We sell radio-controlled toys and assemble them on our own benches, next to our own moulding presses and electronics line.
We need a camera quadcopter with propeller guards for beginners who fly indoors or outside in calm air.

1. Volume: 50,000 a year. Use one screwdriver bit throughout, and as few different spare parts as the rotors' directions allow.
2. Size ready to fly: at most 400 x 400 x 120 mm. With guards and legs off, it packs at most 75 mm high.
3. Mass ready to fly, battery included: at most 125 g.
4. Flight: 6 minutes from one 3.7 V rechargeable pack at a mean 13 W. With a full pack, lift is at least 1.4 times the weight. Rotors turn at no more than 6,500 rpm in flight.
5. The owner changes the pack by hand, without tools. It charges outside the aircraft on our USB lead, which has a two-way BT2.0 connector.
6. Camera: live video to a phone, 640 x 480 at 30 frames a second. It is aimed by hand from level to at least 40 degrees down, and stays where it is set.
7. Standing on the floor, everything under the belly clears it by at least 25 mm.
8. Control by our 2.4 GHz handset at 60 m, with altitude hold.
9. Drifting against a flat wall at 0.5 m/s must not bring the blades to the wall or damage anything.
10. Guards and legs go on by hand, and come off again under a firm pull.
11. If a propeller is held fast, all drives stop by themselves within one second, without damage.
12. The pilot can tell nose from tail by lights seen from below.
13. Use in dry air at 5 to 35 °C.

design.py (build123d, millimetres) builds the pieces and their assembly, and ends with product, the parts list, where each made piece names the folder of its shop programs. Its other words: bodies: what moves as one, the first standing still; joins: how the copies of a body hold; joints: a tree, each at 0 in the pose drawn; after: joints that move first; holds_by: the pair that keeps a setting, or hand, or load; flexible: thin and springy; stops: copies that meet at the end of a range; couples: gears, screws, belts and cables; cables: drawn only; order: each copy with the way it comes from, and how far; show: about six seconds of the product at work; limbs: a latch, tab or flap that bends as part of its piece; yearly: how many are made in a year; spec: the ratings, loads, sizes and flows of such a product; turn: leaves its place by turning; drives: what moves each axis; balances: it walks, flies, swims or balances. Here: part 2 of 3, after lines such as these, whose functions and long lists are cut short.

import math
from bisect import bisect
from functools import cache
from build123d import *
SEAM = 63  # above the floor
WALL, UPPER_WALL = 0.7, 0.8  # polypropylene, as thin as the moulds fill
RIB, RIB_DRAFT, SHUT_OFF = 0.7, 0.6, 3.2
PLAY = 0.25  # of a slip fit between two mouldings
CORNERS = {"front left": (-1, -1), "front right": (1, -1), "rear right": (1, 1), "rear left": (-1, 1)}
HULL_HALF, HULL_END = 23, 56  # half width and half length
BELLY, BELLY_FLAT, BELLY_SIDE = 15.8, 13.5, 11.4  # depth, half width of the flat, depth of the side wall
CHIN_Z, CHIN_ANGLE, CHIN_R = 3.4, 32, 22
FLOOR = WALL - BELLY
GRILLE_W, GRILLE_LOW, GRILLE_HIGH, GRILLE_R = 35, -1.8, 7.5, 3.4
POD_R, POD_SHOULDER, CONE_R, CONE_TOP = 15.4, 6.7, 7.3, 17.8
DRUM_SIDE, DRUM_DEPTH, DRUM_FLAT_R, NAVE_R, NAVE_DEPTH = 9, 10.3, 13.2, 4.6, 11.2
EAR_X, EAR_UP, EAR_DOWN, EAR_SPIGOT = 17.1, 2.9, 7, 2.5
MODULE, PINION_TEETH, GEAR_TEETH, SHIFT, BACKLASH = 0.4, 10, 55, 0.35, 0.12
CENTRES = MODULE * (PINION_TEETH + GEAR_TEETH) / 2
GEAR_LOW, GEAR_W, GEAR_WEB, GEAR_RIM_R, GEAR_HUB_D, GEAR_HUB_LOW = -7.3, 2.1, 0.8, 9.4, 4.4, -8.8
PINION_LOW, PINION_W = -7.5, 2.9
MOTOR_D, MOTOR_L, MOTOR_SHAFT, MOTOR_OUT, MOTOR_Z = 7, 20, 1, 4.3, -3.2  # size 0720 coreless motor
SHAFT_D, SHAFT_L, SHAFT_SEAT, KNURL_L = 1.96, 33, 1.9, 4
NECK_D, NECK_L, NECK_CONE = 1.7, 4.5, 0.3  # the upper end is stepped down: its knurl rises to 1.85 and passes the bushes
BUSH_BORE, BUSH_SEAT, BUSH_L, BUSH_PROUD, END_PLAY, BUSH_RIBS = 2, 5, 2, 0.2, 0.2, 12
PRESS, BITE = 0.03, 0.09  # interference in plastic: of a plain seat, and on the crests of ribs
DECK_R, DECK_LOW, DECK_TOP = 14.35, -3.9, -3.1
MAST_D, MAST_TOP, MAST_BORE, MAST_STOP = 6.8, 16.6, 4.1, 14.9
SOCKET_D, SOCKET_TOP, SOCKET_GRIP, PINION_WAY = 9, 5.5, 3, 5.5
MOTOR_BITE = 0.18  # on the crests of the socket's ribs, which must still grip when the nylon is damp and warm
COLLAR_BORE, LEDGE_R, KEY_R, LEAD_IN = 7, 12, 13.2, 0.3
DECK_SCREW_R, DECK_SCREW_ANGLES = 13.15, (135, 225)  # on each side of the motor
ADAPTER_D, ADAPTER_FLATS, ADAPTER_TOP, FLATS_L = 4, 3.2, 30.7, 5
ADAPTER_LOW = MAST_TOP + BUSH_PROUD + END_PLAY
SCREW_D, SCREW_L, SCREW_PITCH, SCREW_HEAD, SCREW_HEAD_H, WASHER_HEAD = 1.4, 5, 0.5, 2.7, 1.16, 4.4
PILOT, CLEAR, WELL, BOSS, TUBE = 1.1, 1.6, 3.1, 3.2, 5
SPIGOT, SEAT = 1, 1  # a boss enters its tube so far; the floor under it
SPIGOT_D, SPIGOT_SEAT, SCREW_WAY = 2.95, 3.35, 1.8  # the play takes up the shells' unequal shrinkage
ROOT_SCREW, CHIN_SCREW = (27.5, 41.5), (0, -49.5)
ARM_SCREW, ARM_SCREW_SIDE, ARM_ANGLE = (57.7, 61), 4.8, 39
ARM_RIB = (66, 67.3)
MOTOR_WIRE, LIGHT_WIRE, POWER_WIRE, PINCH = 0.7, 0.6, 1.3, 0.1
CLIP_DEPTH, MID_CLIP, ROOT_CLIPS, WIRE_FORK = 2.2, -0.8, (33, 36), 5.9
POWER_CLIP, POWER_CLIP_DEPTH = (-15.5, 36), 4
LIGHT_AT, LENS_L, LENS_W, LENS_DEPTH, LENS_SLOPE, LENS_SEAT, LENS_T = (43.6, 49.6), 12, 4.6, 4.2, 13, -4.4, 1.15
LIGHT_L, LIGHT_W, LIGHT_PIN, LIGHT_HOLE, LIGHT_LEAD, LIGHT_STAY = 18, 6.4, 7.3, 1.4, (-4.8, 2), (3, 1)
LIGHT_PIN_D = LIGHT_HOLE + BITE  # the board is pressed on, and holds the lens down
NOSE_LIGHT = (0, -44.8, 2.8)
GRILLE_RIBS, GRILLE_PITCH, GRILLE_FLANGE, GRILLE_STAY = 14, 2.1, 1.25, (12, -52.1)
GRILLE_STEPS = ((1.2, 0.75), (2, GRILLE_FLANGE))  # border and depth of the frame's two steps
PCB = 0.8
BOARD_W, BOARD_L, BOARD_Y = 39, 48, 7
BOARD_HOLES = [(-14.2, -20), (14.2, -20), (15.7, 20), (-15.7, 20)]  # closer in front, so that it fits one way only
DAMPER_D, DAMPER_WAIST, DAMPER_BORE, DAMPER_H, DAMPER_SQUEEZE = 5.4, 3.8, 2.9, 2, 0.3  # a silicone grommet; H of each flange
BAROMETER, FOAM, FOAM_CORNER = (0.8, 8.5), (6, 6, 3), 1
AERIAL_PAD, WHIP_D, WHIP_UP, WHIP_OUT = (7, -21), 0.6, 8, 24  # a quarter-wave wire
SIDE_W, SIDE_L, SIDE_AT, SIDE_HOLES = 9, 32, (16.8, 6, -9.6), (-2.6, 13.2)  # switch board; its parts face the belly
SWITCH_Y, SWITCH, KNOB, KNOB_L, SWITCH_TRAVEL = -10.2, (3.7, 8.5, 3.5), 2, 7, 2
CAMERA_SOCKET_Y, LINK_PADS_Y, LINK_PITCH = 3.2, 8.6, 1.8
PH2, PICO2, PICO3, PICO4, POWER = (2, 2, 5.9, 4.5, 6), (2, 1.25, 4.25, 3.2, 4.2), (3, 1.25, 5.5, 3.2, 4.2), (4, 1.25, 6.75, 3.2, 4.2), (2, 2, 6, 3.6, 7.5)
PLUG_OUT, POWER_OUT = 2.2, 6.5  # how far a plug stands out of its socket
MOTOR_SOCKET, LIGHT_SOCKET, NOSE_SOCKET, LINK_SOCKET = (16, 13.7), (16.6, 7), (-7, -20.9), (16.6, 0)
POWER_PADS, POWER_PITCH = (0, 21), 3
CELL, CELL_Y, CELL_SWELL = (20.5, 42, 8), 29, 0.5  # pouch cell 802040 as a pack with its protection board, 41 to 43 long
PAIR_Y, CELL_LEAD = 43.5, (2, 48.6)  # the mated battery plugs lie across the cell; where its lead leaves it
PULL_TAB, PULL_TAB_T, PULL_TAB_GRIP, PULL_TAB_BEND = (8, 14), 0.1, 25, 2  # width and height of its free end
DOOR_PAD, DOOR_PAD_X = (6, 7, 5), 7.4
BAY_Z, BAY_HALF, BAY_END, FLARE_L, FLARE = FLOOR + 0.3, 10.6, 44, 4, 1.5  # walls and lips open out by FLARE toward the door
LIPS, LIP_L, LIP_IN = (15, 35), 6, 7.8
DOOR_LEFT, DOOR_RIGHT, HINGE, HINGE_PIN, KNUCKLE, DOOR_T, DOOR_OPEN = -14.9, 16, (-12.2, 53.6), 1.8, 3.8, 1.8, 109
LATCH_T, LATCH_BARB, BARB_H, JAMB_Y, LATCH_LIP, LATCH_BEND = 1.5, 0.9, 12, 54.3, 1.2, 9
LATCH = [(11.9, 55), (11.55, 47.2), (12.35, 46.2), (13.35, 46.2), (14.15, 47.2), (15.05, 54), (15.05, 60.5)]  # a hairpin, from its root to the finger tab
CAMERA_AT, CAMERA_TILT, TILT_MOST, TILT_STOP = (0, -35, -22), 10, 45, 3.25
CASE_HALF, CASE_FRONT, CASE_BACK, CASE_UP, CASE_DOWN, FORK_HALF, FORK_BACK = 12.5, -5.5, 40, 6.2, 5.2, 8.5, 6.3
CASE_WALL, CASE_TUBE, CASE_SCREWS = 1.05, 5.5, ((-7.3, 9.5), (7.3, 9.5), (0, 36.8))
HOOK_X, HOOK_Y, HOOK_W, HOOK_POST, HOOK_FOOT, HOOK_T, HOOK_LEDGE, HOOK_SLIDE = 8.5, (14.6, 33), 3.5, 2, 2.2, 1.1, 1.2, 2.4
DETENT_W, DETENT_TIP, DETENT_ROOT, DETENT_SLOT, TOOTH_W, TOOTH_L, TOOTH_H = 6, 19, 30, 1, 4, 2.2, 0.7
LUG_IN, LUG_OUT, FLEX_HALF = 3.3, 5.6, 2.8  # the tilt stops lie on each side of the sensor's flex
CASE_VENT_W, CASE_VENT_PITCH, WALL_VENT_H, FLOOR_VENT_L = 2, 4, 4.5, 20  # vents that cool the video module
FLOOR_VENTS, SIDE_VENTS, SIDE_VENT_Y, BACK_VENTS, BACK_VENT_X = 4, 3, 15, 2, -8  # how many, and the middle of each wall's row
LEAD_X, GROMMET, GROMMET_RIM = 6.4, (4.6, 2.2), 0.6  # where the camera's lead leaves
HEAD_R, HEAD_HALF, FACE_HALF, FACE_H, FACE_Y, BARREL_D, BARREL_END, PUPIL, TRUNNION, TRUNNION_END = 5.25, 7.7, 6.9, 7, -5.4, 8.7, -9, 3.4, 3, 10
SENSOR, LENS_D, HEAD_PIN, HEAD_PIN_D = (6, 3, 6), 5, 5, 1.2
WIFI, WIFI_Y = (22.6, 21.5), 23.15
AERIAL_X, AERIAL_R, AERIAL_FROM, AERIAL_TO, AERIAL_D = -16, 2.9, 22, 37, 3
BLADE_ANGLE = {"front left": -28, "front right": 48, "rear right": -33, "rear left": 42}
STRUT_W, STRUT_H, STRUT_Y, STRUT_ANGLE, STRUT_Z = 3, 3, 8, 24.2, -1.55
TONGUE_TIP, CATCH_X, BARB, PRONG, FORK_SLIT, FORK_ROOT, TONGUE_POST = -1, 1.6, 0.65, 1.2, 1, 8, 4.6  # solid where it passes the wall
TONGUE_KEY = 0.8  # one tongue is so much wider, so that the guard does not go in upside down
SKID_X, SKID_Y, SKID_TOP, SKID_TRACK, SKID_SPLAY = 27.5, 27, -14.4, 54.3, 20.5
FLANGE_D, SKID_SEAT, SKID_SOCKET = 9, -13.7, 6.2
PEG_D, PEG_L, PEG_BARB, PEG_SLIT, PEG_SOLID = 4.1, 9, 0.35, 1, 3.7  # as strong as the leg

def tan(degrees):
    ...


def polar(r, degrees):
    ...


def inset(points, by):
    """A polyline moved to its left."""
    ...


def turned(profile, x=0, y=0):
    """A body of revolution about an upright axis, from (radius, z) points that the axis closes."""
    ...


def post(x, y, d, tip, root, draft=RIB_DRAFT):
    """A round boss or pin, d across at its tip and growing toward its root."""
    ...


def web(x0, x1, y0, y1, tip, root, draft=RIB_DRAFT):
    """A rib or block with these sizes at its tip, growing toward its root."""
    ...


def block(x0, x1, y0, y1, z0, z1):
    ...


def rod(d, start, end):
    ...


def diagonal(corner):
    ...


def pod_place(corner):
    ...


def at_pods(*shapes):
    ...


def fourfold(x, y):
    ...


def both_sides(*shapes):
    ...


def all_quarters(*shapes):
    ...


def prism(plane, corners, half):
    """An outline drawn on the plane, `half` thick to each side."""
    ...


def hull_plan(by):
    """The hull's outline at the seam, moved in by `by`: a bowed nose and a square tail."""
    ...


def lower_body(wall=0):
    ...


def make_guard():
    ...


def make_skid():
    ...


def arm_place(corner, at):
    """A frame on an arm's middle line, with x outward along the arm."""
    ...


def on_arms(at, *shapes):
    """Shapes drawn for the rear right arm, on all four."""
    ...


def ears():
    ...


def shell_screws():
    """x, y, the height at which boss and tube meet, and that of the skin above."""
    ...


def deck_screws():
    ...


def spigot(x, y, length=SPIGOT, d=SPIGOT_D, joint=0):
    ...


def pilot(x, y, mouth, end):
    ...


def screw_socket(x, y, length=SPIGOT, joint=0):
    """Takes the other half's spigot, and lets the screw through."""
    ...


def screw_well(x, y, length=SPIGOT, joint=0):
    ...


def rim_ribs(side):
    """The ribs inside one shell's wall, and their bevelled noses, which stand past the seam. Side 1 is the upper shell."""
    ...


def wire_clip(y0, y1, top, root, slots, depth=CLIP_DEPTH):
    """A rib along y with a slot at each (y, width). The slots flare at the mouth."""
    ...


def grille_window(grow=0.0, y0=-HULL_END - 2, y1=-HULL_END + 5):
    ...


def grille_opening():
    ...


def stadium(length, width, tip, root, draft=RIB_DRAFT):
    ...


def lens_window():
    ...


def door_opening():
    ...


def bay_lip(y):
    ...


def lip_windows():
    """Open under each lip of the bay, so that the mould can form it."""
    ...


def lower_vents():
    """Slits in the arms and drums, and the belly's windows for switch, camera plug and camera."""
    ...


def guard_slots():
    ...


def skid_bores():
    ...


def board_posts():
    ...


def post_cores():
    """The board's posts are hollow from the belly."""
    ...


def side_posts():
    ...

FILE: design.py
def make_lower_shell():
    low, cell_front, cell_top = -BELLY, CELL_Y - CELL[1] / 2, BAY_Z + CELL[2] + CELL_SWELL
    nose_x, nose_y, nose_low = LIGHT_L / 2, NOSE_LIGHT[1] - PCB / 2, NOSE_LIGHT[2] - LIGHT_W / 2
    socket_top, post_d, post_top, pin_top = SKID_SEAT + PEG_L, DAMPER_BORE - 0.05, PCB + DAMPER_H - DAMPER_SQUEEZE, LENS_SEAT + LENS_T + PCB + 0.7
    ribs, noses = rim_ribs(-1)
    with BuildPart() as clamps:  # they hold the nose light
        add([web(s * (nose_x - 1.1), s * (nose_x + 1.1), nose_y - 1.4, nose_y + 1.4, nose_low + 2.8, low) for s in (1, -1)])
        add(block(-nose_x - 0.1, nose_x + 0.1, nose_y - 0.5, nose_y + 0.5, nose_low, nose_low + 4), mode=Mode.SUBTRACT)
        split(bisect_by=Plane((0, -HULL_END, 0.7 * WALL - CHIN_Z), z_dir=(0, tan(CHIN_ANGLE), 1)))
    with BuildPart() as skid_socket:  # ribs carry a landing into the wing and to the screw's tube; one of them clips the wires
        add(post(0, 0, SKID_SOCKET - 0.3, socket_top, low))
        add([web(BOARD_HOLES[2][0] + 2 - SKID_X, 10, -RIB / 2, RIB / 2, socket_top - 0.3, low), web(-RIB / 2 + 0.03, RIB / 2 - 0.03, 0, 5, socket_top - 0.3, low)])
        add(wire_clip(SKID_SOCKET / 2 + 0.6, ROOT_SCREW[1] - SKID_Y, -0.3, low, [(y - SKID_Y, 2 * d) for y, d in zip(ROOT_CLIPS, (MOTOR_WIRE, LIGHT_WIRE))]))
    with BuildPart() as board_post:  # the damper stands on a cross of ribs
        add(post(0, 0, post_d, 0, low))
        add([web(-DAMPER_D / 2, DAMPER_D / 2, -RIB / 2, RIB / 2, -DAMPER_H, low).rotate(Axis.Z, angle) for angle in (0, 90)])
    with BuildPart() as room:
        add(lower_body(WALL))
        add([post(x, y, TUBE, joint, low) for x, y, joint, _ in shell_screws()] + ribs, mode=Mode.SUBTRACT)
        add(on_arms(ARM_SCREW, *[web(-1.4, 1.4, s * ARM_SCREW_SIDE, s * (ARM_SCREW_SIDE + 4), 0, -7) for s in (1, -1)]), mode=Mode.SUBTRACT)  # ties the tubes to the walls
        add(all_quarters(skid_socket.part.moved(Location((SKID_X, SKID_Y, 0)))), mode=Mode.SUBTRACT)
        # ledges, keys and two screw bosses for each carrier
        ledge, key = web(LEDGE_R, POD_R, -RIB / 2, RIB / 2, DECK_LOW, -NAVE_DEPTH), web(KEY_R, POD_R, -0.4, 0.4, DECK_TOP + 0.5, DECK_LOW - 1)
        boss = post(DECK_SCREW_R, 0, SPIGOT_D, DECK_LOW, -NAVE_DEPTH) + web(DECK_SCREW_R, POD_R, -1.2, 1.2, DECK_LOW, -NAVE_DEPTH)
        add(at_pods(*[ledge.rotate(Axis.Z, a) for a in (0, 90, 270)], *[key.rotate(Axis.Z, a) for a in (90, 270)], *[boss.rotate(Axis.Z, a) for a in DECK_SCREW_ANGLES]), mode=Mode.SUBTRACT)
        # in each arm two clips for the motor's wires and a seat for the lens
        add(on_arms(ARM_RIB, wire_clip(-10, 10, -1, -7, [(0, 2 * MOTOR_WIRE)])), mode=Mode.SUBTRACT)
        add(on_arms(ARM_SCREW, wire_clip(-ARM_SCREW_SIDE, ARM_SCREW_SIDE, -0.3, -7, [(MID_CLIP, 2 * MOTOR_WIRE)])), mode=Mode.SUBTRACT)
        add(on_arms(LIGHT_AT, stadium(LIGHT_L - 0.8, LENS_W + 2 * WALL, LENS_SEAT, low)), mode=Mode.SUBTRACT)
        # posts for the boards and stays for the grille
        add([board_post.part.moved(Location((x, y, 0))) for x, y in board_posts()] + [post(x, y, BOSS, SIDE_AT[2], low) for x, y in side_posts()], mode=Mode.SUBTRACT)
        add([web(s * GRILLE_STAY[0] - RIB / 2, s * GRILLE_STAY[0] + RIB / 2, GRILLE_STAY[1], GRILLE_STAY[1] + 2.2, 0, -9) for s in (1, -1)], mode=Mode.SUBTRACT)
        # the floor is thicker under the camera's hooks and round its tooth
        pad = lambda x, y, half, length: web(x - half, x + half, CAMERA_AT[1] + y - length, CAMERA_AT[1] + y, low + HOOK_LEDGE, FLOOR - 0.1, 45)
        add([pad(s * HOOK_X, y + HOOK_POST, HOOK_W / 2 + 0.8, HOOK_POST + HOOK_FOOT + 0.3) for s in (1, -1) for y in HOOK_Y], mode=Mode.SUBTRACT)
        add(pad(0, DETENT_TIP + TOOTH_L + 1.5, TOOTH_W / 2 + 1.2, TOOTH_L + 3), mode=Mode.SUBTRACT)
        # the battery's bay: flared walls, front stop, two runners and a clip that takes the pull on the board's lead
        wall = web(BAY_HALF, BAY_HALF + RIB + 0.1, cell_front - 1, BAY_END - FLARE_L + 0.3, cell_top + FLARE + WALL + 0.3, low)
        flare = web(0, RIB, 0, math.hypot(FLARE_L, FLARE), cell_top, low).moved(Location((BAY_HALF + 0.05, BAY_END - FLARE_L, 0), -math.degrees(math.atan2(FLARE, FLARE_L))))
        add(both_sides(wall, flare), mode=Mode.SUBTRACT)
        add(web(-BAY_HALF - 0.4, BAY_HALF + 0.4, cell_front - 0.1 - RIB, cell_front - 0.1, BAY_Z + CELL[2] / 2, low), mode=Mode.SUBTRACT)
        add([block(s * 5 - RIB / 2, s * 5 + RIB / 2, cell_front - 0.5, HULL_END, low, BAY_Z) for s in (1, -1)], mode=Mode.SUBTRACT)
        add(wire_clip(POWER_CLIP[0] + BAY_HALF + 0.5, 3.5, 0, low, [(0, POWER_WIRE)], POWER_CLIP_DEPTH).moved(Location((*POWER_CLIP, 0), 90)), mode=Mode.SUBTRACT)
        # the door's lower bearing, and the jamb that its latch catches on
        add([post(*HINGE, KNUCKLE, BAY_Z, low), web(DOOR_RIGHT - 0.5, DOOR_RIGHT + LATCH_BARB + 0.3, JAMB_Y + 0.1, HULL_END, 0, low)], mode=Mode.SUBTRACT)
    pin = [(LIGHT_PIN_D / 2, LENS_SEAT), (LIGHT_PIN_D / 2, pin_top - 0.5), (LIGHT_PIN_D / 2 - 0.25, pin_top)]
    with BuildPart() as shell:
        add(lower_body())
        add([turned([(TUBE / 2 - EAR_DOWN * tan(RIB_DRAFT), -EAR_DOWN), (TUBE / 2, 0)], x, y) for x, y in ears()])
        add([post(x, y, SKID_SOCKET, SKID_SEAT, SKID_SEAT + 6.5) for x, y in fourfold(SKID_X, SKID_Y)])
        add(web(-4.4, 4.4, CAMERA_AT[1] + FORK_BACK - 2.2, CAMERA_AT[1] + FORK_BACK - 0.2, -BELLY - 0.7, FLOOR - 0.3))  # the camera's front stop
        add(room.part, mode=Mode.SUBTRACT)
        add([post(x, y, TUBE, joint, 0) for x, y, joint, _ in shell_screws() if joint] + noses)
        add([turned([(post_d / 2, 0), (post_d / 2, post_top - LEAD_IN), (post_d / 2 - LEAD_IN, post_top)], x, y) for x, y in board_posts()])
        add(both_sides(*[bay_lip(y) for y in LIPS]))
        add(on_arms(LIGHT_AT, *[turned(pin, s * LIGHT_PIN) for s in (1, -1)]))
        add(clamps.solids())
        add([hole(x, y, joint=joint) for x, y, joint, _ in shell_screws() for hole in (screw_socket, screw_well)], mode=Mode.SUBTRACT)
        add([hole(x, y, EAR_SPIGOT) for x, y in ears() for hole in (screw_socket, screw_well)], mode=Mode.SUBTRACT)
        add(at_pods(*[pilot(x, y, DECK_LOW, DECK_TOP - SCREW_L - 0.9) for x, y in deck_screws()]), mode=Mode.SUBTRACT)
        add([pilot(x, y, post_top, 1 - SCREW_L) for x, y in board_posts()] + [pilot(x, y, SIDE_AT[2], SIDE_AT[2] + PCB - SCREW_L - 0.55) for x, y in side_posts()], mode=Mode.SUBTRACT)
        add(lower_vents() + lip_windows() + skid_bores() + post_cores(), mode=Mode.SUBTRACT)
        add(on_arms(LIGHT_AT, lens_window()) + guard_slots() + [grille_opening(), door_opening()], mode=Mode.SUBTRACT)
    return shell.part


def nose_layer(outer, inner):
    """What lies between two depths under the hull's outline."""
    with BuildPart() as layer:
        with BuildSketch(Plane.XY.offset(GRILLE_LOW - 3)):
            add(hull_plan(outer))
            add(hull_plan(inner), mode=Mode.SUBTRACT)
        extrude(amount=GRILLE_HIGH - GRILLE_LOW + 6, dir=(0, 0, 1))
    return layer.part


def make_grille():
    """Smoked lens with a stepped frame, a bar and upright ribs. Its flange lies behind the walls of both shells."""
    back, middle = GRILLE_FLANGE + LENS_T, (GRILLE_LOW + GRILLE_HIGH) / 2
    with BuildPart() as ribs:
        with Locations((0, -HULL_END, middle)):
            with GridLocations(GRILLE_PITCH, 0, GRILLE_RIBS, 1):
                Box(1.1, 10, GRILLE_HIGH - GRILLE_LOW - 0.6)
        add(nose_layer(-0.15, back - 0.5), mode=Mode.INTERSECT)
    with BuildPart() as grille:
        add(grille_window(-0.1) & nose_layer(0.2, back))
        for border, depth in GRILLE_STEPS:
            add(grille_window(-border, y1=-HULL_END + 6) & nose_layer(-1, depth), mode=Mode.SUBTRACT)
        add(grille_window(0.8, y1=-HULL_END + 7) & nose_layer(GRILLE_FLANGE, back))
        add(ribs.solids())
        add(block(1 - GRILLE_W / 2, GRILLE_W / 2 - 1, -HULL_END, -HULL_END + 6, middle - 0.6, middle + 0.6) & nose_layer(0.5, back - 0.4))
    return grille.part


def make_battery_door():
    """Swings on two upright pins. A finger presses the tab aside to free its barb from the jamb, and the squeezed pad throws the door open"""
    outer, (x, tip), barb, catch = HINGE[1] + KNUCKLE / 2, LATCH[-1], DOOR_RIGHT + LATCH_BARB, JAMB_Y - 0.3
    with BuildPart() as door:
        with BuildSketch(Plane.XY.offset(BAY_Z / 2)):
            with Locations(((HINGE[0] + LATCH[0][0]) / 2, outer - DOOR_T / 2)):
                Rectangle(LATCH[0][0] - HINGE[0], DOOR_T)
            with Locations(HINGE):
                Circle(KNUCKLE / 2 - 0.05)
            Polygon(*inset(LATCH, -LATCH_T / 2), *inset(LATCH, LATCH_T / 2)[::-1], align=None)
            Polygon((x, tip), (x, tip - LATCH_T), (x + LATCH_T / 2 + LATCH_LIP, tip - LATCH_T), (x + LATCH_T / 2 + LATCH_LIP, tip - 0.6), (x + LATCH_LIP, tip), align=None)  # lip to pull on
        extrude(amount=-BAY_Z / 2 - 0.15, both=True, taper=RIB_DRAFT)
        with BuildSketch(Plane.XY.offset(BAY_Z / 2)):
            Polygon((x, catch), (x - 0.3, catch - 4.5), (barb, catch - 0.6), (barb, catch), align=None)
        extrude(amount=BARB_H / 2, both=True, taper=RIB_DRAFT)
        add(turned([(HINGE_PIN / 2 - 0.2, -BELLY), (HINGE_PIN / 2, 0.2 - BELLY), (HINGE_PIN / 2, 2), (HINGE_PIN / 2 - 0.2, 2.3)], *HINGE))
    return door.part


def make_light_lens():
    """A clear cup whose bottom follows the arm's keel. Its flange stands on z = 0."""
    slope = lambda depth: Plane((0, 0, -depth), z_dir=(-tan(LENS_SLOPE), 0, 1))
    with BuildPart() as hollow:
        add(stadium(LENS_L - 2 * LENS_T - PLAY, LENS_W - 2 * LENS_T - PLAY, -7, LENS_T + 1, 1))
        split(bisect_by=slope(LENS_DEPTH - LENS_T - 0.05))
    with BuildPart() as lens:
        add(stadium(LENS_L - PLAY, LENS_W - PLAY, -7, 0, 1))
        split(bisect_by=slope(LENS_DEPTH))
        with BuildSketch():
            RectangleRounded(LIGHT_L, LIGHT_W, 1.5)
            with GridLocations(2 * LIGHT_PIN, 0, 2, 1):
                Circle((LIGHT_PIN_D + PLAY) / 2, mode=Mode.SUBTRACT)
        extrude(amount=LENS_T)
        add(hollow.part, mode=Mode.SUBTRACT)
    return lens.part


# ---------------------------------------------------------------- drive
def make_carrier():
    """A round deck with the mast for the rotor's bushes, the motor's socket with a fork for its wires, and the catches for the guard. Nylon bears the motor's heat."""
    side, jaw, fork_end = STRUT_Y + STRUT_W / 2 + 0.1, MOTOR_WIRE - PINCH / 4, -CENTRES - WIRE_FORK
    with BuildPart() as gussets:
        add([web(0, 8, -0.4, 0.4, MAST_STOP, DECK_TOP).rotate(Axis.Z, angle) for angle in (0, 120, 240)])
        add(turned([(5.6, DECK_TOP), (4.3, MAST_STOP)]).rotate(Axis.Z, 45), mode=Mode.INTERSECT)
    with BuildPart() as carrier:
        with BuildSketch(Plane.XY.offset(DECK_LOW)):
            Circle(DECK_R)
            for r, start, end, width in ((9.4, -10, 10, 5), (8, 128, 138, 4.4), (8, 222, 232, 4.4)):
                SlotArc(Edge.make_circle(r, Plane.XY, start, end), width, mode=Mode.SUBTRACT)
            with GridLocations(0, 2 * DECK_R, 1, 2):
                Rectangle(1, 2 * (DECK_R - KEY_R + 0.15), mode=Mode.SUBTRACT)
            for angle in DECK_SCREW_ANGLES:
                with Locations(polar(DECK_SCREW_R + 2, angle)):
                    SlotCenterToCenter(4, CLEAR, rotation=angle, mode=Mode.SUBTRACT)
        extrude(amount=DECK_TOP - DECK_LOW)
        mast = [(MAST_D / 2 + (MAST_TOP - DECK_LOW) * tan(RIB_DRAFT), DECK_LOW), (MAST_D / 2, MAST_TOP - 2 * LEAD_IN), (MAST_D / 2 - LEAD_IN, MAST_TOP)]
        add([turned(mast), post(-CENTRES, 0, SOCKET_D, SOCKET_TOP, DECK_LOW), gussets.part])
        add(web(SOCKET_D / 2 - CENTRES - 0.4, -MAST_D / 2 + 0.4, -RIB / 2, RIB / 2, SOCKET_TOP - 1, DECK_TOP))
        add(block(fork_end, -CENTRES, -jaw - RIB, jaw + RIB, DECK_LOW, DECK_TOP))
        for s, key in ((1, TONGUE_KEY), (-1, 0)):
            back = 2 * STRUT_Y - side - key
            add(web(fork_end + 0.1, -CENTRES, s * jaw, s * (jaw + RIB - 0.08), 3, DECK_TOP))
            add(block(CATCH_X + 0.1, CATCH_X + 5, s * side, s * (side + 1), DECK_TOP, -0.3))
            add(block(TONGUE_TIP + 0.8, CATCH_X + 5, s * back, s * (back - 1), DECK_TOP, -0.3))  # backs the fork, so that its barbed prong must bend
            add(block(TONGUE_TIP - 1.6, TONGUE_TIP - 0.15, s * (STRUT_Y - 1.4), s * (STRUT_Y + 1.4), DECK_TOP, -0.6))
        seat, deep = BUSH_SEAT / 2, BUSH_L - BUSH_PROUD
        bore = [(seat + 0.2, DECK_LOW), (seat, DECK_LOW + 0.3), (seat, DECK_LOW + deep), (MAST_BORE / 2 + 0.2, DECK_LOW + deep), (MAST_BORE / 2, MAST_TOP - deep), (seat, MAST_TOP - deep), (seat, MAST_TOP - 0.3), (seat + 0.2, MAST_TOP)]
        can = (MOTOR_D - PRESS) / 2
        socket = [(PINION_WAY / 2, DECK_LOW), (PINION_WAY / 2, MOTOR_Z), (can, MOTOR_Z), (can, MOTOR_Z + SOCKET_GRIP), (can + 0.2, MOTOR_Z + SOCKET_GRIP + 0.3), (can + 0.3, SOCKET_TOP)]
        add([turned(bore), turned(socket, -CENTRES)], mode=Mode.SUBTRACT)
        with Locations((-CENTRES, 0, MOTOR_Z)):  # crush ribs keep the can from turning; they reach the floor, so that the mould's pin draws free
            with PolarLocations((MOTOR_D - MOTOR_BITE) / 2 + 0.35, 3):
                Cylinder(0.35, SOCKET_TOP - MOTOR_Z - 0.6, align=(Align.CENTER, Align.CENTER, Align.MIN))
    return carrier.part


def gear_outline(teeth, shift):
    """Involute teeth of 20 degrees, one of them on +x."""
    pitch, angle = MODULE * teeth / 2, math.radians(20)
    base, tip, root = pitch * math.cos(angle), pitch + MODULE * (1 + shift), pitch - MODULE * (1.25 - shift)
    involute = lambda a: math.tan(a) - a
    half = lambda r: math.degrees((MODULE * (math.pi / 2 + 2 * shift * math.tan(angle)) - BACKLASH / 2) / (2 * pitch) + involute(angle) - involute(math.acos(min(base / r, 1))))
    tip -= 0.05
    radii = [root, *(max(base, root) + (tip - max(base, root)) * t for t in (0.15, 0.4, 0.7, 1))]
    with BuildSketch() as outline:
        with BuildLine():
            for k in range(teeth):
                at = 360 * k / teeth
                Spline(*[polar(r, at - half(r)) for r in radii])
                Line(polar(tip, at - half(tip)), polar(tip, at + half(tip)))
                Spline(*[polar(r, at + half(r)) for r in radii[::-1]])
                Line(polar(root, at + half(root)), polar(root, at + 360 / teeth - half(root)))
        make_face()
    return outline.sketch


def shaft_bore(d, low, high):
    return turned([(d / 2 + 0.2, low), (d / 2, low + 0.3), (d / 2, high - 0.3), (d / 2 + 0.2, high)])


def make_main_gear():
    hub_top = DECK_LOW - BUSH_PROUD - END_PLAY
    with BuildPart() as gear:
        extrude(gear_outline(GEAR_TEETH, -SHIFT).moved(Location((0, 0, GEAR_LOW))), amount=GEAR_W, dir=(0, 0, 1))
        with Locations((0, 0, GEAR_LOW), (0, 0, GEAR_LOW + GEAR_W)):
            Cylinder(GEAR_RIM_R, GEAR_W - GEAR_WEB, mode=Mode.SUBTRACT)
        with Locations((0, 0, GEAR_LOW + GEAR_W / 2)):
            with PolarLocations(6, 6):
                Cylinder(2.2, GEAR_W, mode=Mode.SUBTRACT)
        add(rod(GEAR_HUB_D, (0, 0, GEAR_HUB_LOW), (0, 0, hub_top)))
        add(shaft_bore(SHAFT_SEAT, GEAR_HUB_LOW, hub_top), mode=Mode.SUBTRACT)
    return gear.part


def make_pinion():
    with BuildPart() as pinion:
        extrude(gear_outline(PINION_TEETH, SHIFT), amount=PINION_W, dir=(0, 0, 1))
        add(shaft_bore(MOTOR_SHAFT - PRESS, 0, PINION_W), mode=Mode.SUBTRACT)
    return pinion.part


def shaft_profile():
    r, neck, step, end = SHAFT_D / 2, NECK_D / 2, SHAFT_L - NECK_L, 0.2
    return [(r - end, 0), (r, end), (r, step - NECK_CONE), (neck, step), (neck, SHAFT_L - end), (neck - end, SHAFT_L)]


def make_rotor_shaft():
    """Knurled under the gear and on the neck; the knurls are drawn plain"""
    with BuildPart() as shaft:
        add(turned(shaft_profile()))
    return shaft.part


def bush_outline():
    """A straight knurl, whose crests bite into the nylon."""
    with BuildSketch() as outline:
        Circle((BUSH_SEAT + BITE) / 2)
        with PolarLocations(BUSH_SEAT / 2 + 0.35, BUSH_RIBS):
            Circle(0.45, mode=Mode.SUBTRACT)
    return outline.sketch


def make_bush():
    with BuildPart() as bush:
        extrude(bush_outline(), amount=BUSH_L, dir=(0, 0, 1))
        Hole(BUSH_BORE / 2)
    return bush.part


def adapter_outside(play=0.0, longer=0.0):
    """A slim cone with two flats, which drive the propeller."""
    with BuildPart() as body:
        add(post(0, 0, ADAPTER_D + 2 * play, ADAPTER_TOP, ADAPTER_LOW - longer))
        for s in (1, -1):
            add(web(-3, 3, s * (ADAPTER_FLATS / 2 + play + 0.05), s * 4, ADAPTER_TOP - FLATS_L + 3 * play, ADAPTER_TOP + 0.1), mode=Mode.SUBTRACT)
    return body.part


def make_adapter():
    """Centred on the shaft's full diameter, and driven by the knurl on its neck."""
    top, seat, grip = GEAR_HUB_LOW + SHAFT_L, SHAFT_SEAT / 2, (NECK_D + SHAFT_SEAT - SHAFT_D) / 2
    step = top - NECK_L
    with BuildPart() as adapter:
        add(adapter_outside())
        add(turned([(seat + 0.2, ADAPTER_LOW), (seat, ADAPTER_LOW + 0.3), (seat, step - NECK_CONE + 0.1), (grip, step + 0.1), (grip, top), (PILOT / 2, top), (PILOT / 2, ADAPTER_TOP)]), mode=Mode.SUBTRACT)
    return adapter.part


def make_motor_can():
    with BuildPart() as can:
        Cylinder(MOTOR_D / 2, MOTOR_L, align=(Align.CENTER, Align.CENTER, Align.MIN))
        chamfer(can.edges().filter_by(GeomType.CIRCLE), 0.3)
        add(rod(MOTOR_SHAFT + 0.04, (0, 0, 0), (0, 0, MOTOR_L - 2)), mode=Mode.SUBTRACT)
    return can.part


def make_motor_rotor():
    with BuildPart() as rotor:
        with Locations((0, 0, -MOTOR_OUT)):
            Cylinder(MOTOR_SHAFT / 2, MOTOR_OUT + MOTOR_L - 2.1, align=(Align.CENTER, Align.CENTER, Align.MIN))
        chamfer(rotor.edges().sort_by(Axis.Z)[0], 0.1)
    return rotor.part


# ---------------------------------------------------------------- camera
def case_body(side, wall):
    """One half of the camera's case: a bevelled box with two cheeks. Side 1 is the upper half."""
    high, past = CASE_UP if side > 0 else CASE_DOWN, 2 * wall
    right = [(0, FORK_BACK), (FORK_HALF, FORK_BACK), (FORK_HALF, CASE_FRONT), (CASE_HALF - 1.6, CASE_FRONT), (CASE_HALF, CASE_FRONT + 3), (CASE_HALF, CASE_BACK), (0, CASE_BACK)]
    right = inset(right, wall - past * tan(1))[1:-1]
    bevel = (1.2, 1.2) if side > 0 else (2.8, 2)
    across = inset([(CASE_HALF + bevel[0], high - 2 * bevel[1]), (CASE_HALF - bevel[0], high), (0, high)], wall)[:-1]
    along = inset([(CASE_BACK + 2, high), (CASE_FRONT + 3.5, high), (CASE_FRONT - 1.2, high - 3.6)], wall)
    with BuildPart() as body:
        with BuildSketch(Plane.XY.offset(-past)):
            Polygon(*right, *[(-x, y) for x, y in right[::-1]], align=None)
        extrude(amount=high + past + 0.5, dir=(0, 0, 1), taper=1)
        with BuildSketch(Plane.XZ):
            Polygon((across[0][0], -3), *across, *[(-x, z) for x, z in across[::-1]], (-across[0][0], -3), align=None)
        extrude(amount=CASE_BACK + 5, both=True, mode=Mode.INTERSECT)
        with BuildSketch(Plane.YZ):
            Polygon((along[0][0], -3), *along, (along[-1][0], -3), align=None)
        extrude(amount=CASE_HALF + 5, both=True, mode=Mode.INTERSECT)
        if side < 0:
            mirror(about=Plane.XY, mode=Mode.REPLACE)
    return body.part


def aerial_holder(side):
    with BuildPart() as holder:
        add(rod(2 * AERIAL_R, (AERIAL_X, AERIAL_FROM, 0), (AERIAL_X, AERIAL_TO, 0)))
        add(block(AERIAL_X, 0.4 - CASE_HALF, AERIAL_FROM, AERIAL_TO, -2, 2))
        split(bisect_by=Plane.XY, keep=Keep.TOP if side > 0 else Keep.BOTTOM)
    return holder.part


def case_grooves():
    """Bearings for the head, the aerial's seat, and the ways for the leads."""
    along = lambda d, y0, y1: rod(d, (AERIAL_X, y0, 0), (AERIAL_X, y1, 0))
    return [
        rod(TRUNNION + PLAY, (-TRUNNION_END - 0.2, 0, 0), (TRUNNION_END + 0.2, 0, 0)),
        along(AERIAL_D + 0.1, AERIAL_FROM - 1, AERIAL_TO - 1.2),
        along(AERIAL_D + 0.9, AERIAL_FROM + 2.9, AERIAL_FROM + 4.1),
        block(-LUG_OUT - 0.2, LUG_OUT + 0.2, FORK_BACK - 0.5, FORK_BACK + 1.5, -TILT_STOP, TILT_STOP),  # its edges stop the head
        block(LEAD_X - GROMMET[0] / 2, LEAD_X + GROMMET[0] / 2, CASE_BACK - 1.5, CASE_BACK + 0.5, -GROMMET[1] / 2, GROMMET[1] / 2),
    ]


def coax_way():
    return block(AERIAL_X, 2 - CASE_HALF, AERIAL_TO - 6, AERIAL_TO - 1.6, 0, 1.1)


def flex_way():
    """The window runs on up to the roof between the two stops, so that the flex passes free at any tilt."""
    return block(-FLEX_HALF - 0.2, FLEX_HALF + 0.2, FORK_BACK - 0.5, FORK_BACK + 1.5, 0, CASE_UP - CASE_WALL)


def hook_windows():
    """Open under each hook's foot, so that the mould can form it."""
    half = HOOK_W / 2 + 0.05
    return both_sides(*[web(HOOK_X - half, HOOK_X + half, y - HOOK_FOOT - 0.05, y, hook_catch(), CASE_UP - CASE_WALL - 0.3, SHUT_OFF) for y in HOOK_Y])


def wall_vents():
    """Notches in the upper half's sides and back. They are open to the seam, so that the mould needs no slide."""
    notch = web(-2 * CASE_WALL, 0, -CASE_VENT_W / 2, CASE_VENT_W / 2, WALL_VENT_H, 0, SHUT_OFF)
    row = lambda place, count: [notch.moved(place * at) for at in GridLocations(0, CASE_VENT_PITCH, 1, count).local_locations]
    return both_sides(*row(Location((CASE_HALF, SIDE_VENT_Y, 0)), SIDE_VENTS)) + row(Location((BACK_VENT_X, CASE_BACK, 0), 90), BACK_VENTS)


def floor_vents():
    """Slots in the lower half's floor, between the ribs that carry the video module."""
    row = GridLocations(CASE_VENT_PITCH, 0, FLOOR_VENTS, 1).local_locations
    slot = stadium(FLOOR_VENT_L, CASE_VENT_W, -CASE_DOWN, CASE_WALL - CASE_DOWN, SHUT_OFF).moved(Location((0, WIFI_Y, 0), 90))
    return [slot.moved(at) for at in row]


def camera_hook(y):
    under, top = hook_catch(), hook_catch() + HOOK_T
    side = [(y, CASE_UP - 0.2), (y + HOOK_POST, CASE_UP - 0.2), (y + HOOK_POST, top - 0.6), (y + HOOK_POST - 0.6, top), (y - HOOK_FOOT + 0.4, top), (y - HOOK_FOOT, top - 0.4), (y - HOOK_FOOT, under), (y, under)]
    return prism(Plane.YZ.offset(HOOK_X), side, HOOK_W / 2)


def hook_catch():
    return CASE_UP + HOOK_LEDGE + 0.15


def make_camera_top():
    """The hooks bear it down and sideways. The tooth's back stands at 55 degrees, so a firm push toward the tail slides it off."""
    back, half, top = DETENT_TIP + TOOTH_L, DETENT_W / 2, CASE_UP + TOOTH_H
    tooth = [(DETENT_TIP, CASE_UP), (back, CASE_UP), (back - TOOTH_H / tan(55), top), (DETENT_TIP + TOOTH_H / tan(30), top)]
    with BuildPart() as room:
        add(case_body(1, CASE_WALL))
        add([post(px, py, BOSS, 0, CASE_UP) for px, py in CASE_SCREWS], mode=Mode.SUBTRACT)
        add([web(px - CASE_WALL / 2, px + CASE_WALL / 2, py, py + (3 if py > WIFI_Y else -3), 0.5, CASE_UP) for px, py in CASE_SCREWS], mode=Mode.SUBTRACT)
        add([web(s * 8.2, s * (8.2 + CASE_WALL), WIFI_Y - 2, WIFI_Y + 5, PCB / 2 + 0.05, CASE_UP) for s in (1, -1)], mode=Mode.SUBTRACT)
    with BuildPart() as case:
        add([case_body(1, 0), aerial_holder(1)])
        add(room.part, mode=Mode.SUBTRACT)
        add(case_grooves() + wall_vents() + [coax_way(), flex_way()], mode=Mode.SUBTRACT)
        with BuildSketch(Plane.XY.offset(CASE_UP)):  # a slot on three sides frees the tooth's tongue
            with Locations((0, DETENT_TIP - DETENT_SLOT)):
                Rectangle(DETENT_W + 2 * DETENT_SLOT, DETENT_ROOT - DETENT_TIP + DETENT_SLOT / 2, align=(Align.CENTER, Align.MIN))
            with Locations((0, DETENT_TIP)):
                Rectangle(DETENT_W, DETENT_ROOT, align=(Align.CENTER, Align.MIN), mode=Mode.SUBTRACT)
            with Locations(*[(s * (half + DETENT_SLOT / 2), DETENT_ROOT - DETENT_SLOT / 2) for s in (1, -1)]):
                Circle(DETENT_SLOT / 2)
        extrude(amount=CASE_WALL + 0.1, dir=(0, 0, -1), mode=Mode.SUBTRACT)
        add(both_sides(*[camera_hook(y) for y in HOOK_Y]) + [prism(Plane.YZ, tooth, TOOTH_W / 2)])
        add(hook_windows(), mode=Mode.SUBTRACT)
        add([spigot(px, py, d=BOSS) for px, py in CASE_SCREWS])
        add([pilot(px, py, -SPIGOT, SCREW_L - SPIGOT - SEAT + 0.6) for px, py in CASE_SCREWS], mode=Mode.SUBTRACT)
    return case.part


def make_camera_bottom():
    with BuildPart() as room:
        add(case_body(-1, CASE_WALL))
        add([post(x, y, CASE_TUBE, 0, -CASE_DOWN) for x, y in CASE_SCREWS], mode=Mode.SUBTRACT)
        add([web(s * 8.2, s * (8.2 + CASE_WALL), WIFI_Y - 8, WIFI_Y + 8, -PCB / 2, -CASE_DOWN) for s in (1, -1)], mode=Mode.SUBTRACT)
    with BuildPart() as case:
        add([case_body(-1, 0), aerial_holder(-1)])
        add(room.part, mode=Mode.SUBTRACT)
        add(case_grooves() + floor_vents() + [hole(x, y) for x, y in CASE_SCREWS for hole in (screw_socket, screw_well)], mode=Mode.SUBTRACT)
    return case.part


def head_half(side):
    """Half a drum on its trunnions, split at y = 0, with a block for a pin on each side of the sensor. Side -1 is the front."""
    flip = Plane.XZ if side < 0 else Plane.ZX

    def drum(wall):
        with BuildPart() as body:
            add(rod(2 * (HEAD_R - wall), (-HEAD_HALF, 0, 0), (HEAD_HALF, 0, 0)))
            with BuildSketch(flip):
                Rectangle(2 * (HEAD_HALF - wall), 4 * HEAD_R) if side < 0 else Rectangle(4 * HEAD_R, 2 * (HEAD_HALF - wall))
            extrude(amount=HEAD_R + 1, taper=1, mode=Mode.INTERSECT)
        return body.part

    with BuildPart() as room:
        add(drum(CASE_WALL))
        with BuildSketch(Plane.XZ):
            with GridLocations(2 * (SENSOR[0] / 2 + 2.6), 0, 2, 1):
                Rectangle(5, TRUNNION - 0.2)
        extrude(amount=-side * HEAD_R, taper=-RIB_DRAFT, mode=Mode.SUBTRACT)
    with BuildPart() as half:
        add(drum(0))
        add(rod(TRUNNION, (-TRUNNION_END, 0, 0), (TRUNNION_END, 0, 0)) & block(-TRUNNION_END, TRUNNION_END, 0, side * HEAD_R, -HEAD_R, HEAD_R))
        if side < 0:
            with BuildSketch(Plane.XZ):
                Rectangle(2 * FACE_HALF, FACE_H)
            extrude(amount=-FACE_Y, taper=1)
            with BuildSketch(Plane.XZ):
                Circle(BARREL_D / 2 + 0.1)
            extrude(amount=-BARREL_END, taper=1)
        add(room.part, mode=Mode.SUBTRACT)
    return half.part

def make_head_front():
    with BuildPart() as front:
        add(head_half(-1))
        bore = [(LENS_D / 2 + 0.15, 0), (LENS_D / 2 + 0.05, -BARREL_END - 1.2), (PUPIL / 2 - 0.6, -BARREL_END - 1.2), (PUPIL / 2 - 0.5, -BARREL_END - 0.5), (PUPIL / 2 - 0.1, -BARREL_END - 0.5), (PUPIL / 2, -BARREL_END)]
        add(turned(bore).rotate(Axis.X, 90), mode=Mode.SUBTRACT)
        add([rod(HEAD_PIN_D + 0.15, (s * HEAD_PIN, 0, 0), (s * HEAD_PIN, -3, 0)) for s in (1, -1)], mode=Mode.SUBTRACT)
    return front.part


def flex_slot():
    return block(-FLEX_HALF, FLEX_HALF, 1.5, HEAD_R + 1, 0.8, 2)


def make_head_back():
    pin = [(HEAD_PIN_D / 2, -0.5), (HEAD_PIN_D / 2, 2.2), (HEAD_PIN_D / 2 - 0.2, 2.5)]
    tip, face = FORK_BACK + 0.6, CASE_WALL - TILT_STOP
    lug = [(HEAD_R - 1.6, -TILT_STOP), (tip, -TILT_STOP), (tip, face), (tip - 0.5, face), (HEAD_R - 0.7, face + 0.8)]
    with BuildPart() as back:
        add(head_half(1))
        add(block(-HEAD_PIN, HEAD_PIN, SENSOR[1] / 2 + 0.05, HEAD_R - CASE_WALL / 2, -CASE_WALL / 2, CASE_WALL / 2))  # bears on the sensor
        add([turned(pin, s * HEAD_PIN).rotate(Axis.X, 90) for s in (1, -1)])
        add(both_sides(prism(Plane.YZ.offset((LUG_IN + LUG_OUT) / 2), lug, (LUG_OUT - LUG_IN) / 2)))  # stop lugs
        add(flex_slot(), mode=Mode.SUBTRACT)
    return back.part


def make_lens_unit():
    with BuildPart() as unit:
        Box(*SENSOR)
        add(turned([(LENS_D / 2, 0), (LENS_D / 2, -BARREL_END - 1.25), (1, -BARREL_END - 1.25), (0.7, -BARREL_END - 1.6)]).rotate(Axis.X, 90))
    return unit.part


def make_wifi_module():
    with BuildPart() as module:
        Box(*WIFI, PCB)
        with Locations((0, -0.5, PCB / 2 + 0.9)):
            Box(14, 13, 1.8)  # screening can
    return module.part


def make_aerial():
    """A sleeve dipole along -y, with a collar that the case shuts in."""
    r = AERIAL_D / 2
    with BuildPart() as aerial:
        add(turned([(r, -7.5), (r, -4), (r + 0.35, -4), (r + 0.35, -3), (r, -3), (r, 0.1), (2.3, 0.1), (2.3, 3.6), (0.8, 5)]).rotate(Axis.X, 90))
    return aerial.part


def make_grommet():
    """Grips three wires side by side; its two rims take the case's wall between them."""
    with BuildPart() as grommet:
        Box(GROMMET[0], CASE_WALL + 0.1, GROMMET[1])
        with GridLocations(0, CASE_WALL + 0.1 + GROMMET_RIM, 1, 2):
            Box(GROMMET[0] + 2 * GROMMET_RIM, GROMMET_RIM, GROMMET[1] + 2 * GROMMET_RIM)
        add([rod(0.9, (1.2 * u, -2, 0), (1.2 * u, 2, 0)) for u in (-1, 0, 1)], mode=Mode.SUBTRACT)
    return grommet.part


def o_ring(bore, cord, squeezed):
    with BuildPart() as ring:
        Torus((bore + cord) / 2, cord / 2)
        Box(3 * (bore + cord), 3 * (bore + cord), squeezed, mode=Mode.INTERSECT)
    return ring.part


# ---------------------------------------------------------------- electrics and screws
def board_corners(width, length):
    x, y = width / 2, length / 2
    return [(x, -y), (x, y), (-x, y), (-x, -y)]


def bare_board(corners, radius, holes, d):
    with BuildPart() as board:
        with BuildSketch() as outline:
            Polygon(*corners, align=None)
            fillet(outline.vertices(), radius)
            with Locations(*holes):
                Circle(d / 2, mode=Mode.SUBTRACT)
        extrude(amount=PCB)
    return board.part


def make_flight_board():
    return bare_board(board_corners(BOARD_W, BOARD_L), 2, BOARD_HOLES, DAMPER_WAIST)


def make_damper():
    """Lines the board's hole and pads both its faces. The screw's head seats on the post, and touches only rubber."""
    r, waist = DAMPER_D / 2, DAMPER_WAIST / 2
    with BuildPart() as damper:
        add(turned([(r - 0.5, -DAMPER_H), (r, -DAMPER_H / 2), (r, 0), (waist, 0), (waist, PCB), (r, PCB), (r, PCB + DAMPER_H / 2), (r - 0.5, PCB + DAMPER_H)]))
        Hole(DAMPER_BORE / 2)
    return damper.part


def make_switch_board():
    return bare_board(board_corners(SIDE_W, SIDE_L), 1, [(0, y) for y in SIDE_HOLES], CLEAR)


def make_light_board():
    return bare_board(board_corners(LIGHT_L, LIGHT_W), 1, [(s * LIGHT_PIN, 0) for s in (1, -1)], LIGHT_HOLE)


def make_radio_aerial():
    with BuildPart() as aerial:
        with BuildLine() as path:
            FilletPolyline((0, 0, 0), (0, 0, WHIP_UP), (0, -WHIP_OUT, WHIP_UP), radius=3)
        with BuildSketch():
            Circle(WHIP_D / 2)
        sweep(path=path.wire())
    return aerial.part


def foam_block(size):
    with BuildPart() as foam:
        with BuildSketch():
            RectangleRounded(*size[:2], FOAM_CORNER)
        extrude(amount=size[2])
    return foam.part


def make_foam():
    return foam_block(FOAM)


def make_door_pad():
    """Takes up the play of the cell, whose length varies."""
    return foam_block(DOOR_PAD)


def make_pull_tab():
    """Tape stuck under the cell. The door folds its end up; with the door open it springs out 13 mm behind the tail."""
    end = CELL[1] / 2
    fold = HINGE[1] + KNUCKLE / 2 - DOOR_T - CELL_Y - 0.3
    with BuildPart() as tab:
        with BuildSketch(Plane.YZ):
            for grow, mode in ((PULL_TAB_T, Mode.ADD), (0, Mode.SUBTRACT)):
                with Locations((fold + grow, -grow)):
                    RectangleRounded(2 * CELL[1], 2 * PULL_TAB[1], PULL_TAB_BEND + grow, align=(Align.MAX, Align.MIN), mode=mode)
            with Locations((end - PULL_TAB_GRIP, -1)):
                Rectangle(CELL[1], PULL_TAB[1] + 1, align=(Align.MIN, Align.MIN), mode=Mode.INTERSECT)
        extrude(amount=PULL_TAB[0] / 2, both=True)
    return tab.part


def make_cell():
    with BuildPart() as cell:
        Box(*CELL, align=(Align.CENTER, Align.CENTER, Align.MIN))
        fillet(cell.edges().filter_by(Axis.Y), 1.2)
    return cell.part


def make_socket(kind):
    """Stands on z = 0 with its row of contacts along x and a keyway in one wall."""
    _, _, length, width, height = kind
    with BuildPart() as socket:
        Box(length, width, height, align=(Align.CENTER, Align.CENTER, Align.MIN))
        add([block(0.5 - length / 2, length / 2 - 0.5, 0.5 - width / 2, width / 2 - 0.5, 1.2, height), block(-0.6, 0.6, 0, width, 2, height)], mode=Mode.SUBTRACT)
    return socket.part


def make_plug(kind, out=PLUG_OUT):
    _, _, length, width, height = kind
    grip = (length + PRESS) / 2 - 0.5
    with BuildPart() as plug:
        add(block(-grip, grip, 0.5 - width / 2, width / 2 - 0.5, 1.2, height + out))
        add(block(-0.5, 0.5, 0, width / 2 - 0.1, 2.2, height + out))  # key
        add(block(0.1 - length / 2, length / 2 - 0.1, 0.5 - width / 2, width / 2 - 0.5, height + out - 0.7, height + out))  # grip
    return plug.part


def make_switch_body():
    with BuildPart() as body:
        Box(*SWITCH, align=(Align.CENTER, Align.CENTER, Align.MIN))
        add(block(-KNOB / 2 - 0.05, KNOB / 2 + 0.05, -(KNOB + SWITCH_TRAVEL) / 2, (KNOB + SWITCH_TRAVEL) / 2, 1, SWITCH[2]), mode=Mode.SUBTRACT)
    return body.part


def make_switch_knob():
    with BuildPart() as knob:
        add(block(-KNOB / 2, KNOB / 2, -KNOB / 2, KNOB / 2, 1.05, SWITCH[2] + KNOB_L))
    return knob.part


def make_screw(washer=0):
    with BuildPart() as screw:
        add(turned([(0.15, -SCREW_L), (SCREW_D / 2, 0.8 * SCREW_D - SCREW_L), (SCREW_D / 2, 0), (SCREW_HEAD / 2, 0), (SCREW_HEAD / 2, 0.65), (0.95, SCREW_HEAD_H)]))
        if washer:
            add(rod(washer, (0, 0, 0), (0, 0, 0.4)))
        add([block(-0.75, 0.75, -0.17, 0.17, 0.5, 2), block(-0.17, 0.17, -0.75, 0.75, 0.5, 2)], mode=Mode.SUBTRACT)
    return screw.part


# ---------------------------------------------------------------- where things lie
AIRFRAME = Location((0, 0, SEAM))
BOARD = AIRFRAME * Location((0, BOARD_Y, 0))
SIDE_BOARD = AIRFRAME * Location(SIDE_AT) * Location((0, 0, PCB), (0, 180, 0))
NOSE_BOARD = AIRFRAME * Location(NOSE_LIGHT, (90, 0, 0))
CAMERA = AIRFRAME * Location(CAMERA_AT)
HEAD = CAMERA * Rot(CAMERA_TILT, 0, 0)
POD = {corner: AIRFRAME * pod_place(corner) for corner in CORNERS}
MOTOR = {corner: POD[corner] * Location((-CENTRES, 0, MOTOR_Z)) for corner in CORNERS}
HUB = {corner: POD[corner] * Rot(0, 0, BLADE_ANGLE[corner] - diagonal(corner)) for corner in CORNERS}
LENS = {corner: AIRFRAME * arm_place(corner, LIGHT_AT) * Location((0, 0, LENS_SEAT)) for corner in CORNERS}
LIGHT = {corner: LENS[corner] * Location((0, 0, LENS_T + PCB), (180, 0, 0)) for corner in CORNERS}
MOTOR_PLUGS = [BOARD * Location((x, y, PCB), 90 if y < 0 else 270) for x, y in fourfold(*MOTOR_SOCKET)]
LIGHT_PLUGS = [BOARD * Location((x, y, PCB), 90) for x, y in fourfold(*LIGHT_SOCKET)] + [BOARD * Location((*NOSE_SOCKET, PCB))]
LINK_PLUG = BOARD * Location((*LINK_SOCKET, PCB), 90)
CELL_PLACE = AIRFRAME * Location((0, CELL_Y, BAY_Z))
POWER_PLUG = AIRFRAME * Location(Plane((-(POWER[4] + POWER_OUT) / 2, PAIR_Y, BAY_Z + CELL[2] + POWER[3] / 2), x_dir=(0, 1, 0), z_dir=(1, 0, 0)))
PAD_PLACE = AIRFRAME * Location((DOOR_PAD_X, HINGE[1] + KNUCKLE / 2 - DOOR_T + 0.02, BAY_Z + CELL[2] / 2), (90, 0, 0))
CAMERA_PLUG = SIDE_BOARD * Location((0, CAMERA_SOCKET_Y, PCB), 90)
SWITCH_PLACE = SIDE_BOARD * Location((0, SWITCH_Y, PCB))
ANTICLOCKWISE, CLOCKWISE = ("front left", "rear right"), ("front right", "rear left")


def from_below(x, y, spigot_length=SPIGOT, joint=0):
    return Location((x, y, joint - spigot_length - SEAT), (180, 0, 0))


def point(place, *at):
    return [round(v, 3) for v in (place * Location(at)).position]


def heading(place, *way):
    return [round(b - a, 3) for a, b in zip(point(place, 0, 0, 0), point(place, *way))]


def via(place, at, way=None, body="airframe"):
    return [body, point(place, *at), *([heading(place, *way)] if way else [])]


def lead(d, colour, *through):
    return {"d": d, "finish": f"{colour} plastic", "through": list(through)}


def contact(place, kind, k, out=PLUG_OUT):
    """Where the k-th wire enters a plug."""
    ways, pitch, _, _, height = kind
    return via(place, ((k - (ways - 1) / 2) * pitch, 0, height + out), (0, 0, -1))


def arm_leads(n, corner):
    """Two wires from the motor, down its can, through the carrier's fork and three clips, and two from the light."""
    sx, sy = CORNERS[corner]
    hand = sx * sy
    pod, rib, screws, light = POD[corner], *[AIRFRAME * arm_place(corner, at) for at in (ARM_RIB, ARM_SCREW, LIGHT_AT)]
    top, turn, inward = MOTOR_Z + MOTOR_L, 3 * MOTOR_WIRE, (-1, 0, 0)
    on_can, in_fork, in_clip = -CENTRES - MOTOR_D / 2 - 0.5, -CENTRES - SOCKET_D / 2 - 0.5, 0.1 - CLIP_DEPTH
    motor_y, light_y = BOARD_Y + sy * MOTOR_SOCKET[1], BOARD_Y + sy * LIGHT_SOCKET[1]
    leads = []
    for k, (s, colour) in enumerate(zip((-1, 1), ("red", "blue") if corner in CLOCKWISE else ("white", "black"))):
        y = s * (MOTOR_WIRE - PINCH) / 2
        leads.append(lead(
            MOTOR_WIRE, colour, via(pod, (on_can + 2 * turn, y, top), (0, 0, 1)), via(pod, (on_can + turn, y, top + turn), inward), via(pod, (on_can, y, top), (0, 0, -1)),
            via(pod, (in_fork, y, SOCKET_TOP), (0, 0, -1)), via(pod, (in_fork, y, -0.3), (0, 0, -1)), via(pod, (in_fork - turn, y, -0.3 - turn), inward),
            via(rib, (0, y, in_clip - 0.7), inward), via(screws, (0, hand * MID_CLIP + y, in_clip), inward), via(light, (-LIGHT_PIN, y - hand * 2.4, -0.8)),
            via(AIRFRAME, (sx * SKID_X, sy * ROOT_CLIPS[0] - sx * y, in_clip), (-sx, 0, 0)), via(AIRFRAME, (sx * 21.5, sy * 30 - sx * y, 3.5)),
            via(AIRFRAME, (sx * (MOTOR_SOCKET[0] + 2), motor_y + sy * (3 - s), 12.4), (-0.6 * sx, -sy, 0)), contact(MOTOR_PLUGS[n], PH2, k)))
    for k, (s, colour) in enumerate(zip((-1, 1), ("red", "black"))):
        y = s * (LIGHT_WIRE - PINCH) / 2
        leads.append(lead(
            LIGHT_WIRE, colour, via(light, (LIGHT_LEAD[0], s * LIGHT_LEAD[1], LENS_SEAT + LENS_T + PCB), (0, 0, 1)), via(light, (LIGHT_LEAD[0] - 3, 1.3 * s, -0.4), inward),
            via(light, (-15, y - hand * 1.2, -1.2), inward), via(AIRFRAME, (sx * SKID_X, sy * ROOT_CLIPS[1] - sx * y, in_clip), (-sx, 0, 0)), via(AIRFRAME, (sx * (21 + y), sy * 33, 2)),
            via(AIRFRAME, (sx * 22.5, light_y + sy * 6, 7.2 + 0.4 * s)), via(AIRFRAME, (sx * (LIGHT_SOCKET[0] + 2.4), light_y + 0.6 * s + sy, 10), (-sx, -0.5 * sy, 0)),
            contact(LIGHT_PLUGS[n], PICO2, k)))
    return leads


def battery_leads():
    """The cell's lead is 45 mm long, and the board's has 55 mm free behind its clip: both plugs come out of the door with the cell."""
    leads, bend, (clip_x, clip_y) = [], 3 * POWER_WIRE + 0.1, POWER_CLIP
    for k, (s, colour) in enumerate(zip((-1, 1), ("red", "black"))):
        across, x, y = s * POWER[1] / 2, CELL_LEAD[0] + s * POWER_WIRE / 2, CELL_LEAD[1]
        leads.append(lead(
            POWER_WIRE, colour, via(AIRFRAME, (x, y, BAY_Z + CELL[2]), (0, 0, 1)), via(AIRFRAME, (x - 2, y, 4), (0, 0, 1)), via(AIRFRAME, (4.5, PAIR_Y + 1.5 + across, 10.3), (1, -0.4, 0)),
            via(POWER_PLUG, (across, bend + 2, POWER[4] + POWER_OUT + bend), (0, -1, 0)), contact(POWER_PLUG, POWER, k, POWER_OUT)))
        pad_x, z = POWER_PADS[0] + s * POWER_PITCH / 2, (k + 0.55) * POWER_WIRE - POWER_CLIP_DEPTH
        leads.append(lead(
            POWER_WIRE, colour, via(BOARD, (pad_x, POWER_PADS[1], PCB), (0, 0, 1)), via(BOARD, (-6, POWER_PADS[1] + 2 + s, 6.3 + s), (-1, 0.3, 0)),
            via(AIRFRAME, (clip_x + 3.2, clip_y - 3.4, z + 4.3)), via(AIRFRAME, (clip_x, clip_y, z), (0, 1, -0.3)), via(AIRFRAME, (clip_x - 1.5, clip_y + 9, z - 2), (0, 1, 0.2)),
            via(AIRFRAME, (clip_x - 0.5, clip_y + 14 - s * 0.7, 3), (0.2, 0, 1)), via(AIRFRAME, (-9, clip_y + 11, 9.5 - s * 0.7), (1, -0.6, 0)),
            via(AIRFRAME, (-6, PAIR_Y - 3 + across, 6), (-0.6, 0, -1)), via(POWER_PLUG, (across, bend, -bend), (0, -1, 0)), via(POWER_PLUG, (across, 0, 0), (0, 0, 1))))
    return leads


def hull_leads():
    leads = battery_leads()
    for k, (s, colour) in enumerate(zip((-1, 1), ("red", "black"))):
        leads.append(lead(
            LIGHT_WIRE, colour, via(NOSE_BOARD, (LIGHT_LEAD[0], -s * LIGHT_LEAD[1], 0), (0, 0, -1)),
            via(BOARD, (NOSE_SOCKET[0] + 0.6 * s, NOSE_SOCKET[1] - 3, 10.4), (0, 1, 0)), contact(LIGHT_PLUGS[-1], PICO2, k)))
    for k, colour in enumerate(("red", "orange", "black", "yellow")):
        u = k - 1.5
        leads.append(lead(
            LIGHT_WIRE, colour, via(SIDE_BOARD, (u * LINK_PITCH, LINK_PADS_Y, 0), (0, 0, -1)), via(BOARD, (22.3, 3 + u, -0.5), (0, -0.3, 1)), via(BOARD, (22, 1.25 * u, 6.5), (0, 0, 1)),
            via(BOARD, (LINK_SOCKET[0] + 2.7, 1.25 * u, 9.8), (-1, 0, 0)), contact(LINK_PLUG, PICO4, k)))
    for k, colour in enumerate(("red", "yellow", "black")):
        u = k - 1
        leads.append(lead(
            0.9, colour, via(CAMERA, (LEAD_X + 1.2 * u, WIFI_Y + WIFI[1] / 2 - 1, 0.85), (0, 1, 0)), *[via(CAMERA, (LEAD_X + 1.2 * u, CASE_BACK + y, 0), (0, 1, 0)) for y in (-1.8, 2)],
            via(AIRFRAME, (18, 20 - u, -21.5), (1, 0, -0.1)), via(AIRFRAME, (30 - u, 13, -24 + u), (0, -1, -0.1)), via(AIRFRAME, (23.5, 6 + u, -24 + 1.2 * u), (-1, 0, 0.4)),
            contact(CAMERA_PLUG, PICO3, k)))
    aerial_tip = AERIAL_FROM - 5
    return leads + [
        lead(0.3, "orange", via(HEAD, (0, SENSOR[1] / 2, 1.4), (0, 1, 0), "camera head"), via(HEAD, (0, HEAD_R, 1.4), (0, 1, 0), "camera head"),  # the sensor's flex, with a fold for the tilt
             via(CAMERA, (0, 8.6, 0.6), (0, 0.2, -1)), via(CAMERA, (0, 10, -1.8), (0, 1, 0)), via(CAMERA, (0, 11.4, 0.6), (0, 0.1, 1)),
             via(CAMERA, (0, 12.9, 3.4), (0, 1, 0)), via(CAMERA, (0, 14.4, PCB / 2), (0, 0, -1))),
        lead(0.6, "grey", via(CAMERA, (-9, AERIAL_TO - 4, 0.68), (-1, 0, 0)), via(CAMERA, (AERIAL_X + 2.5, AERIAL_TO - 4, 0.65), (-1, 0, 0)), via(CAMERA, (AERIAL_X, AERIAL_FROM + 7.5, 0.4), (0, -1, 0))),
        lead(0.7, "grey", via(CAMERA, (AERIAL_X, aerial_tip, 0), (0, -1, 0)), via(CAMERA, (AERIAL_X - 2.3, aerial_tip - 9, -3)), via(CAMERA, (AERIAL_X - 4, aerial_tip - 15, -9.6))),
    ]


if __name__ == "__main__":
    screw, bush, carrier, gear, pinion, shaft, adapter = make_screw(), make_bush(), make_carrier(), make_main_gear(), make_pinion(), make_rotor_shaft(), make_adapter()
    can, rotor, guard, skid, lens, light_board = make_motor_can(), make_motor_rotor(), make_guard(), make_skid(), make_light_lens(), make_light_board()
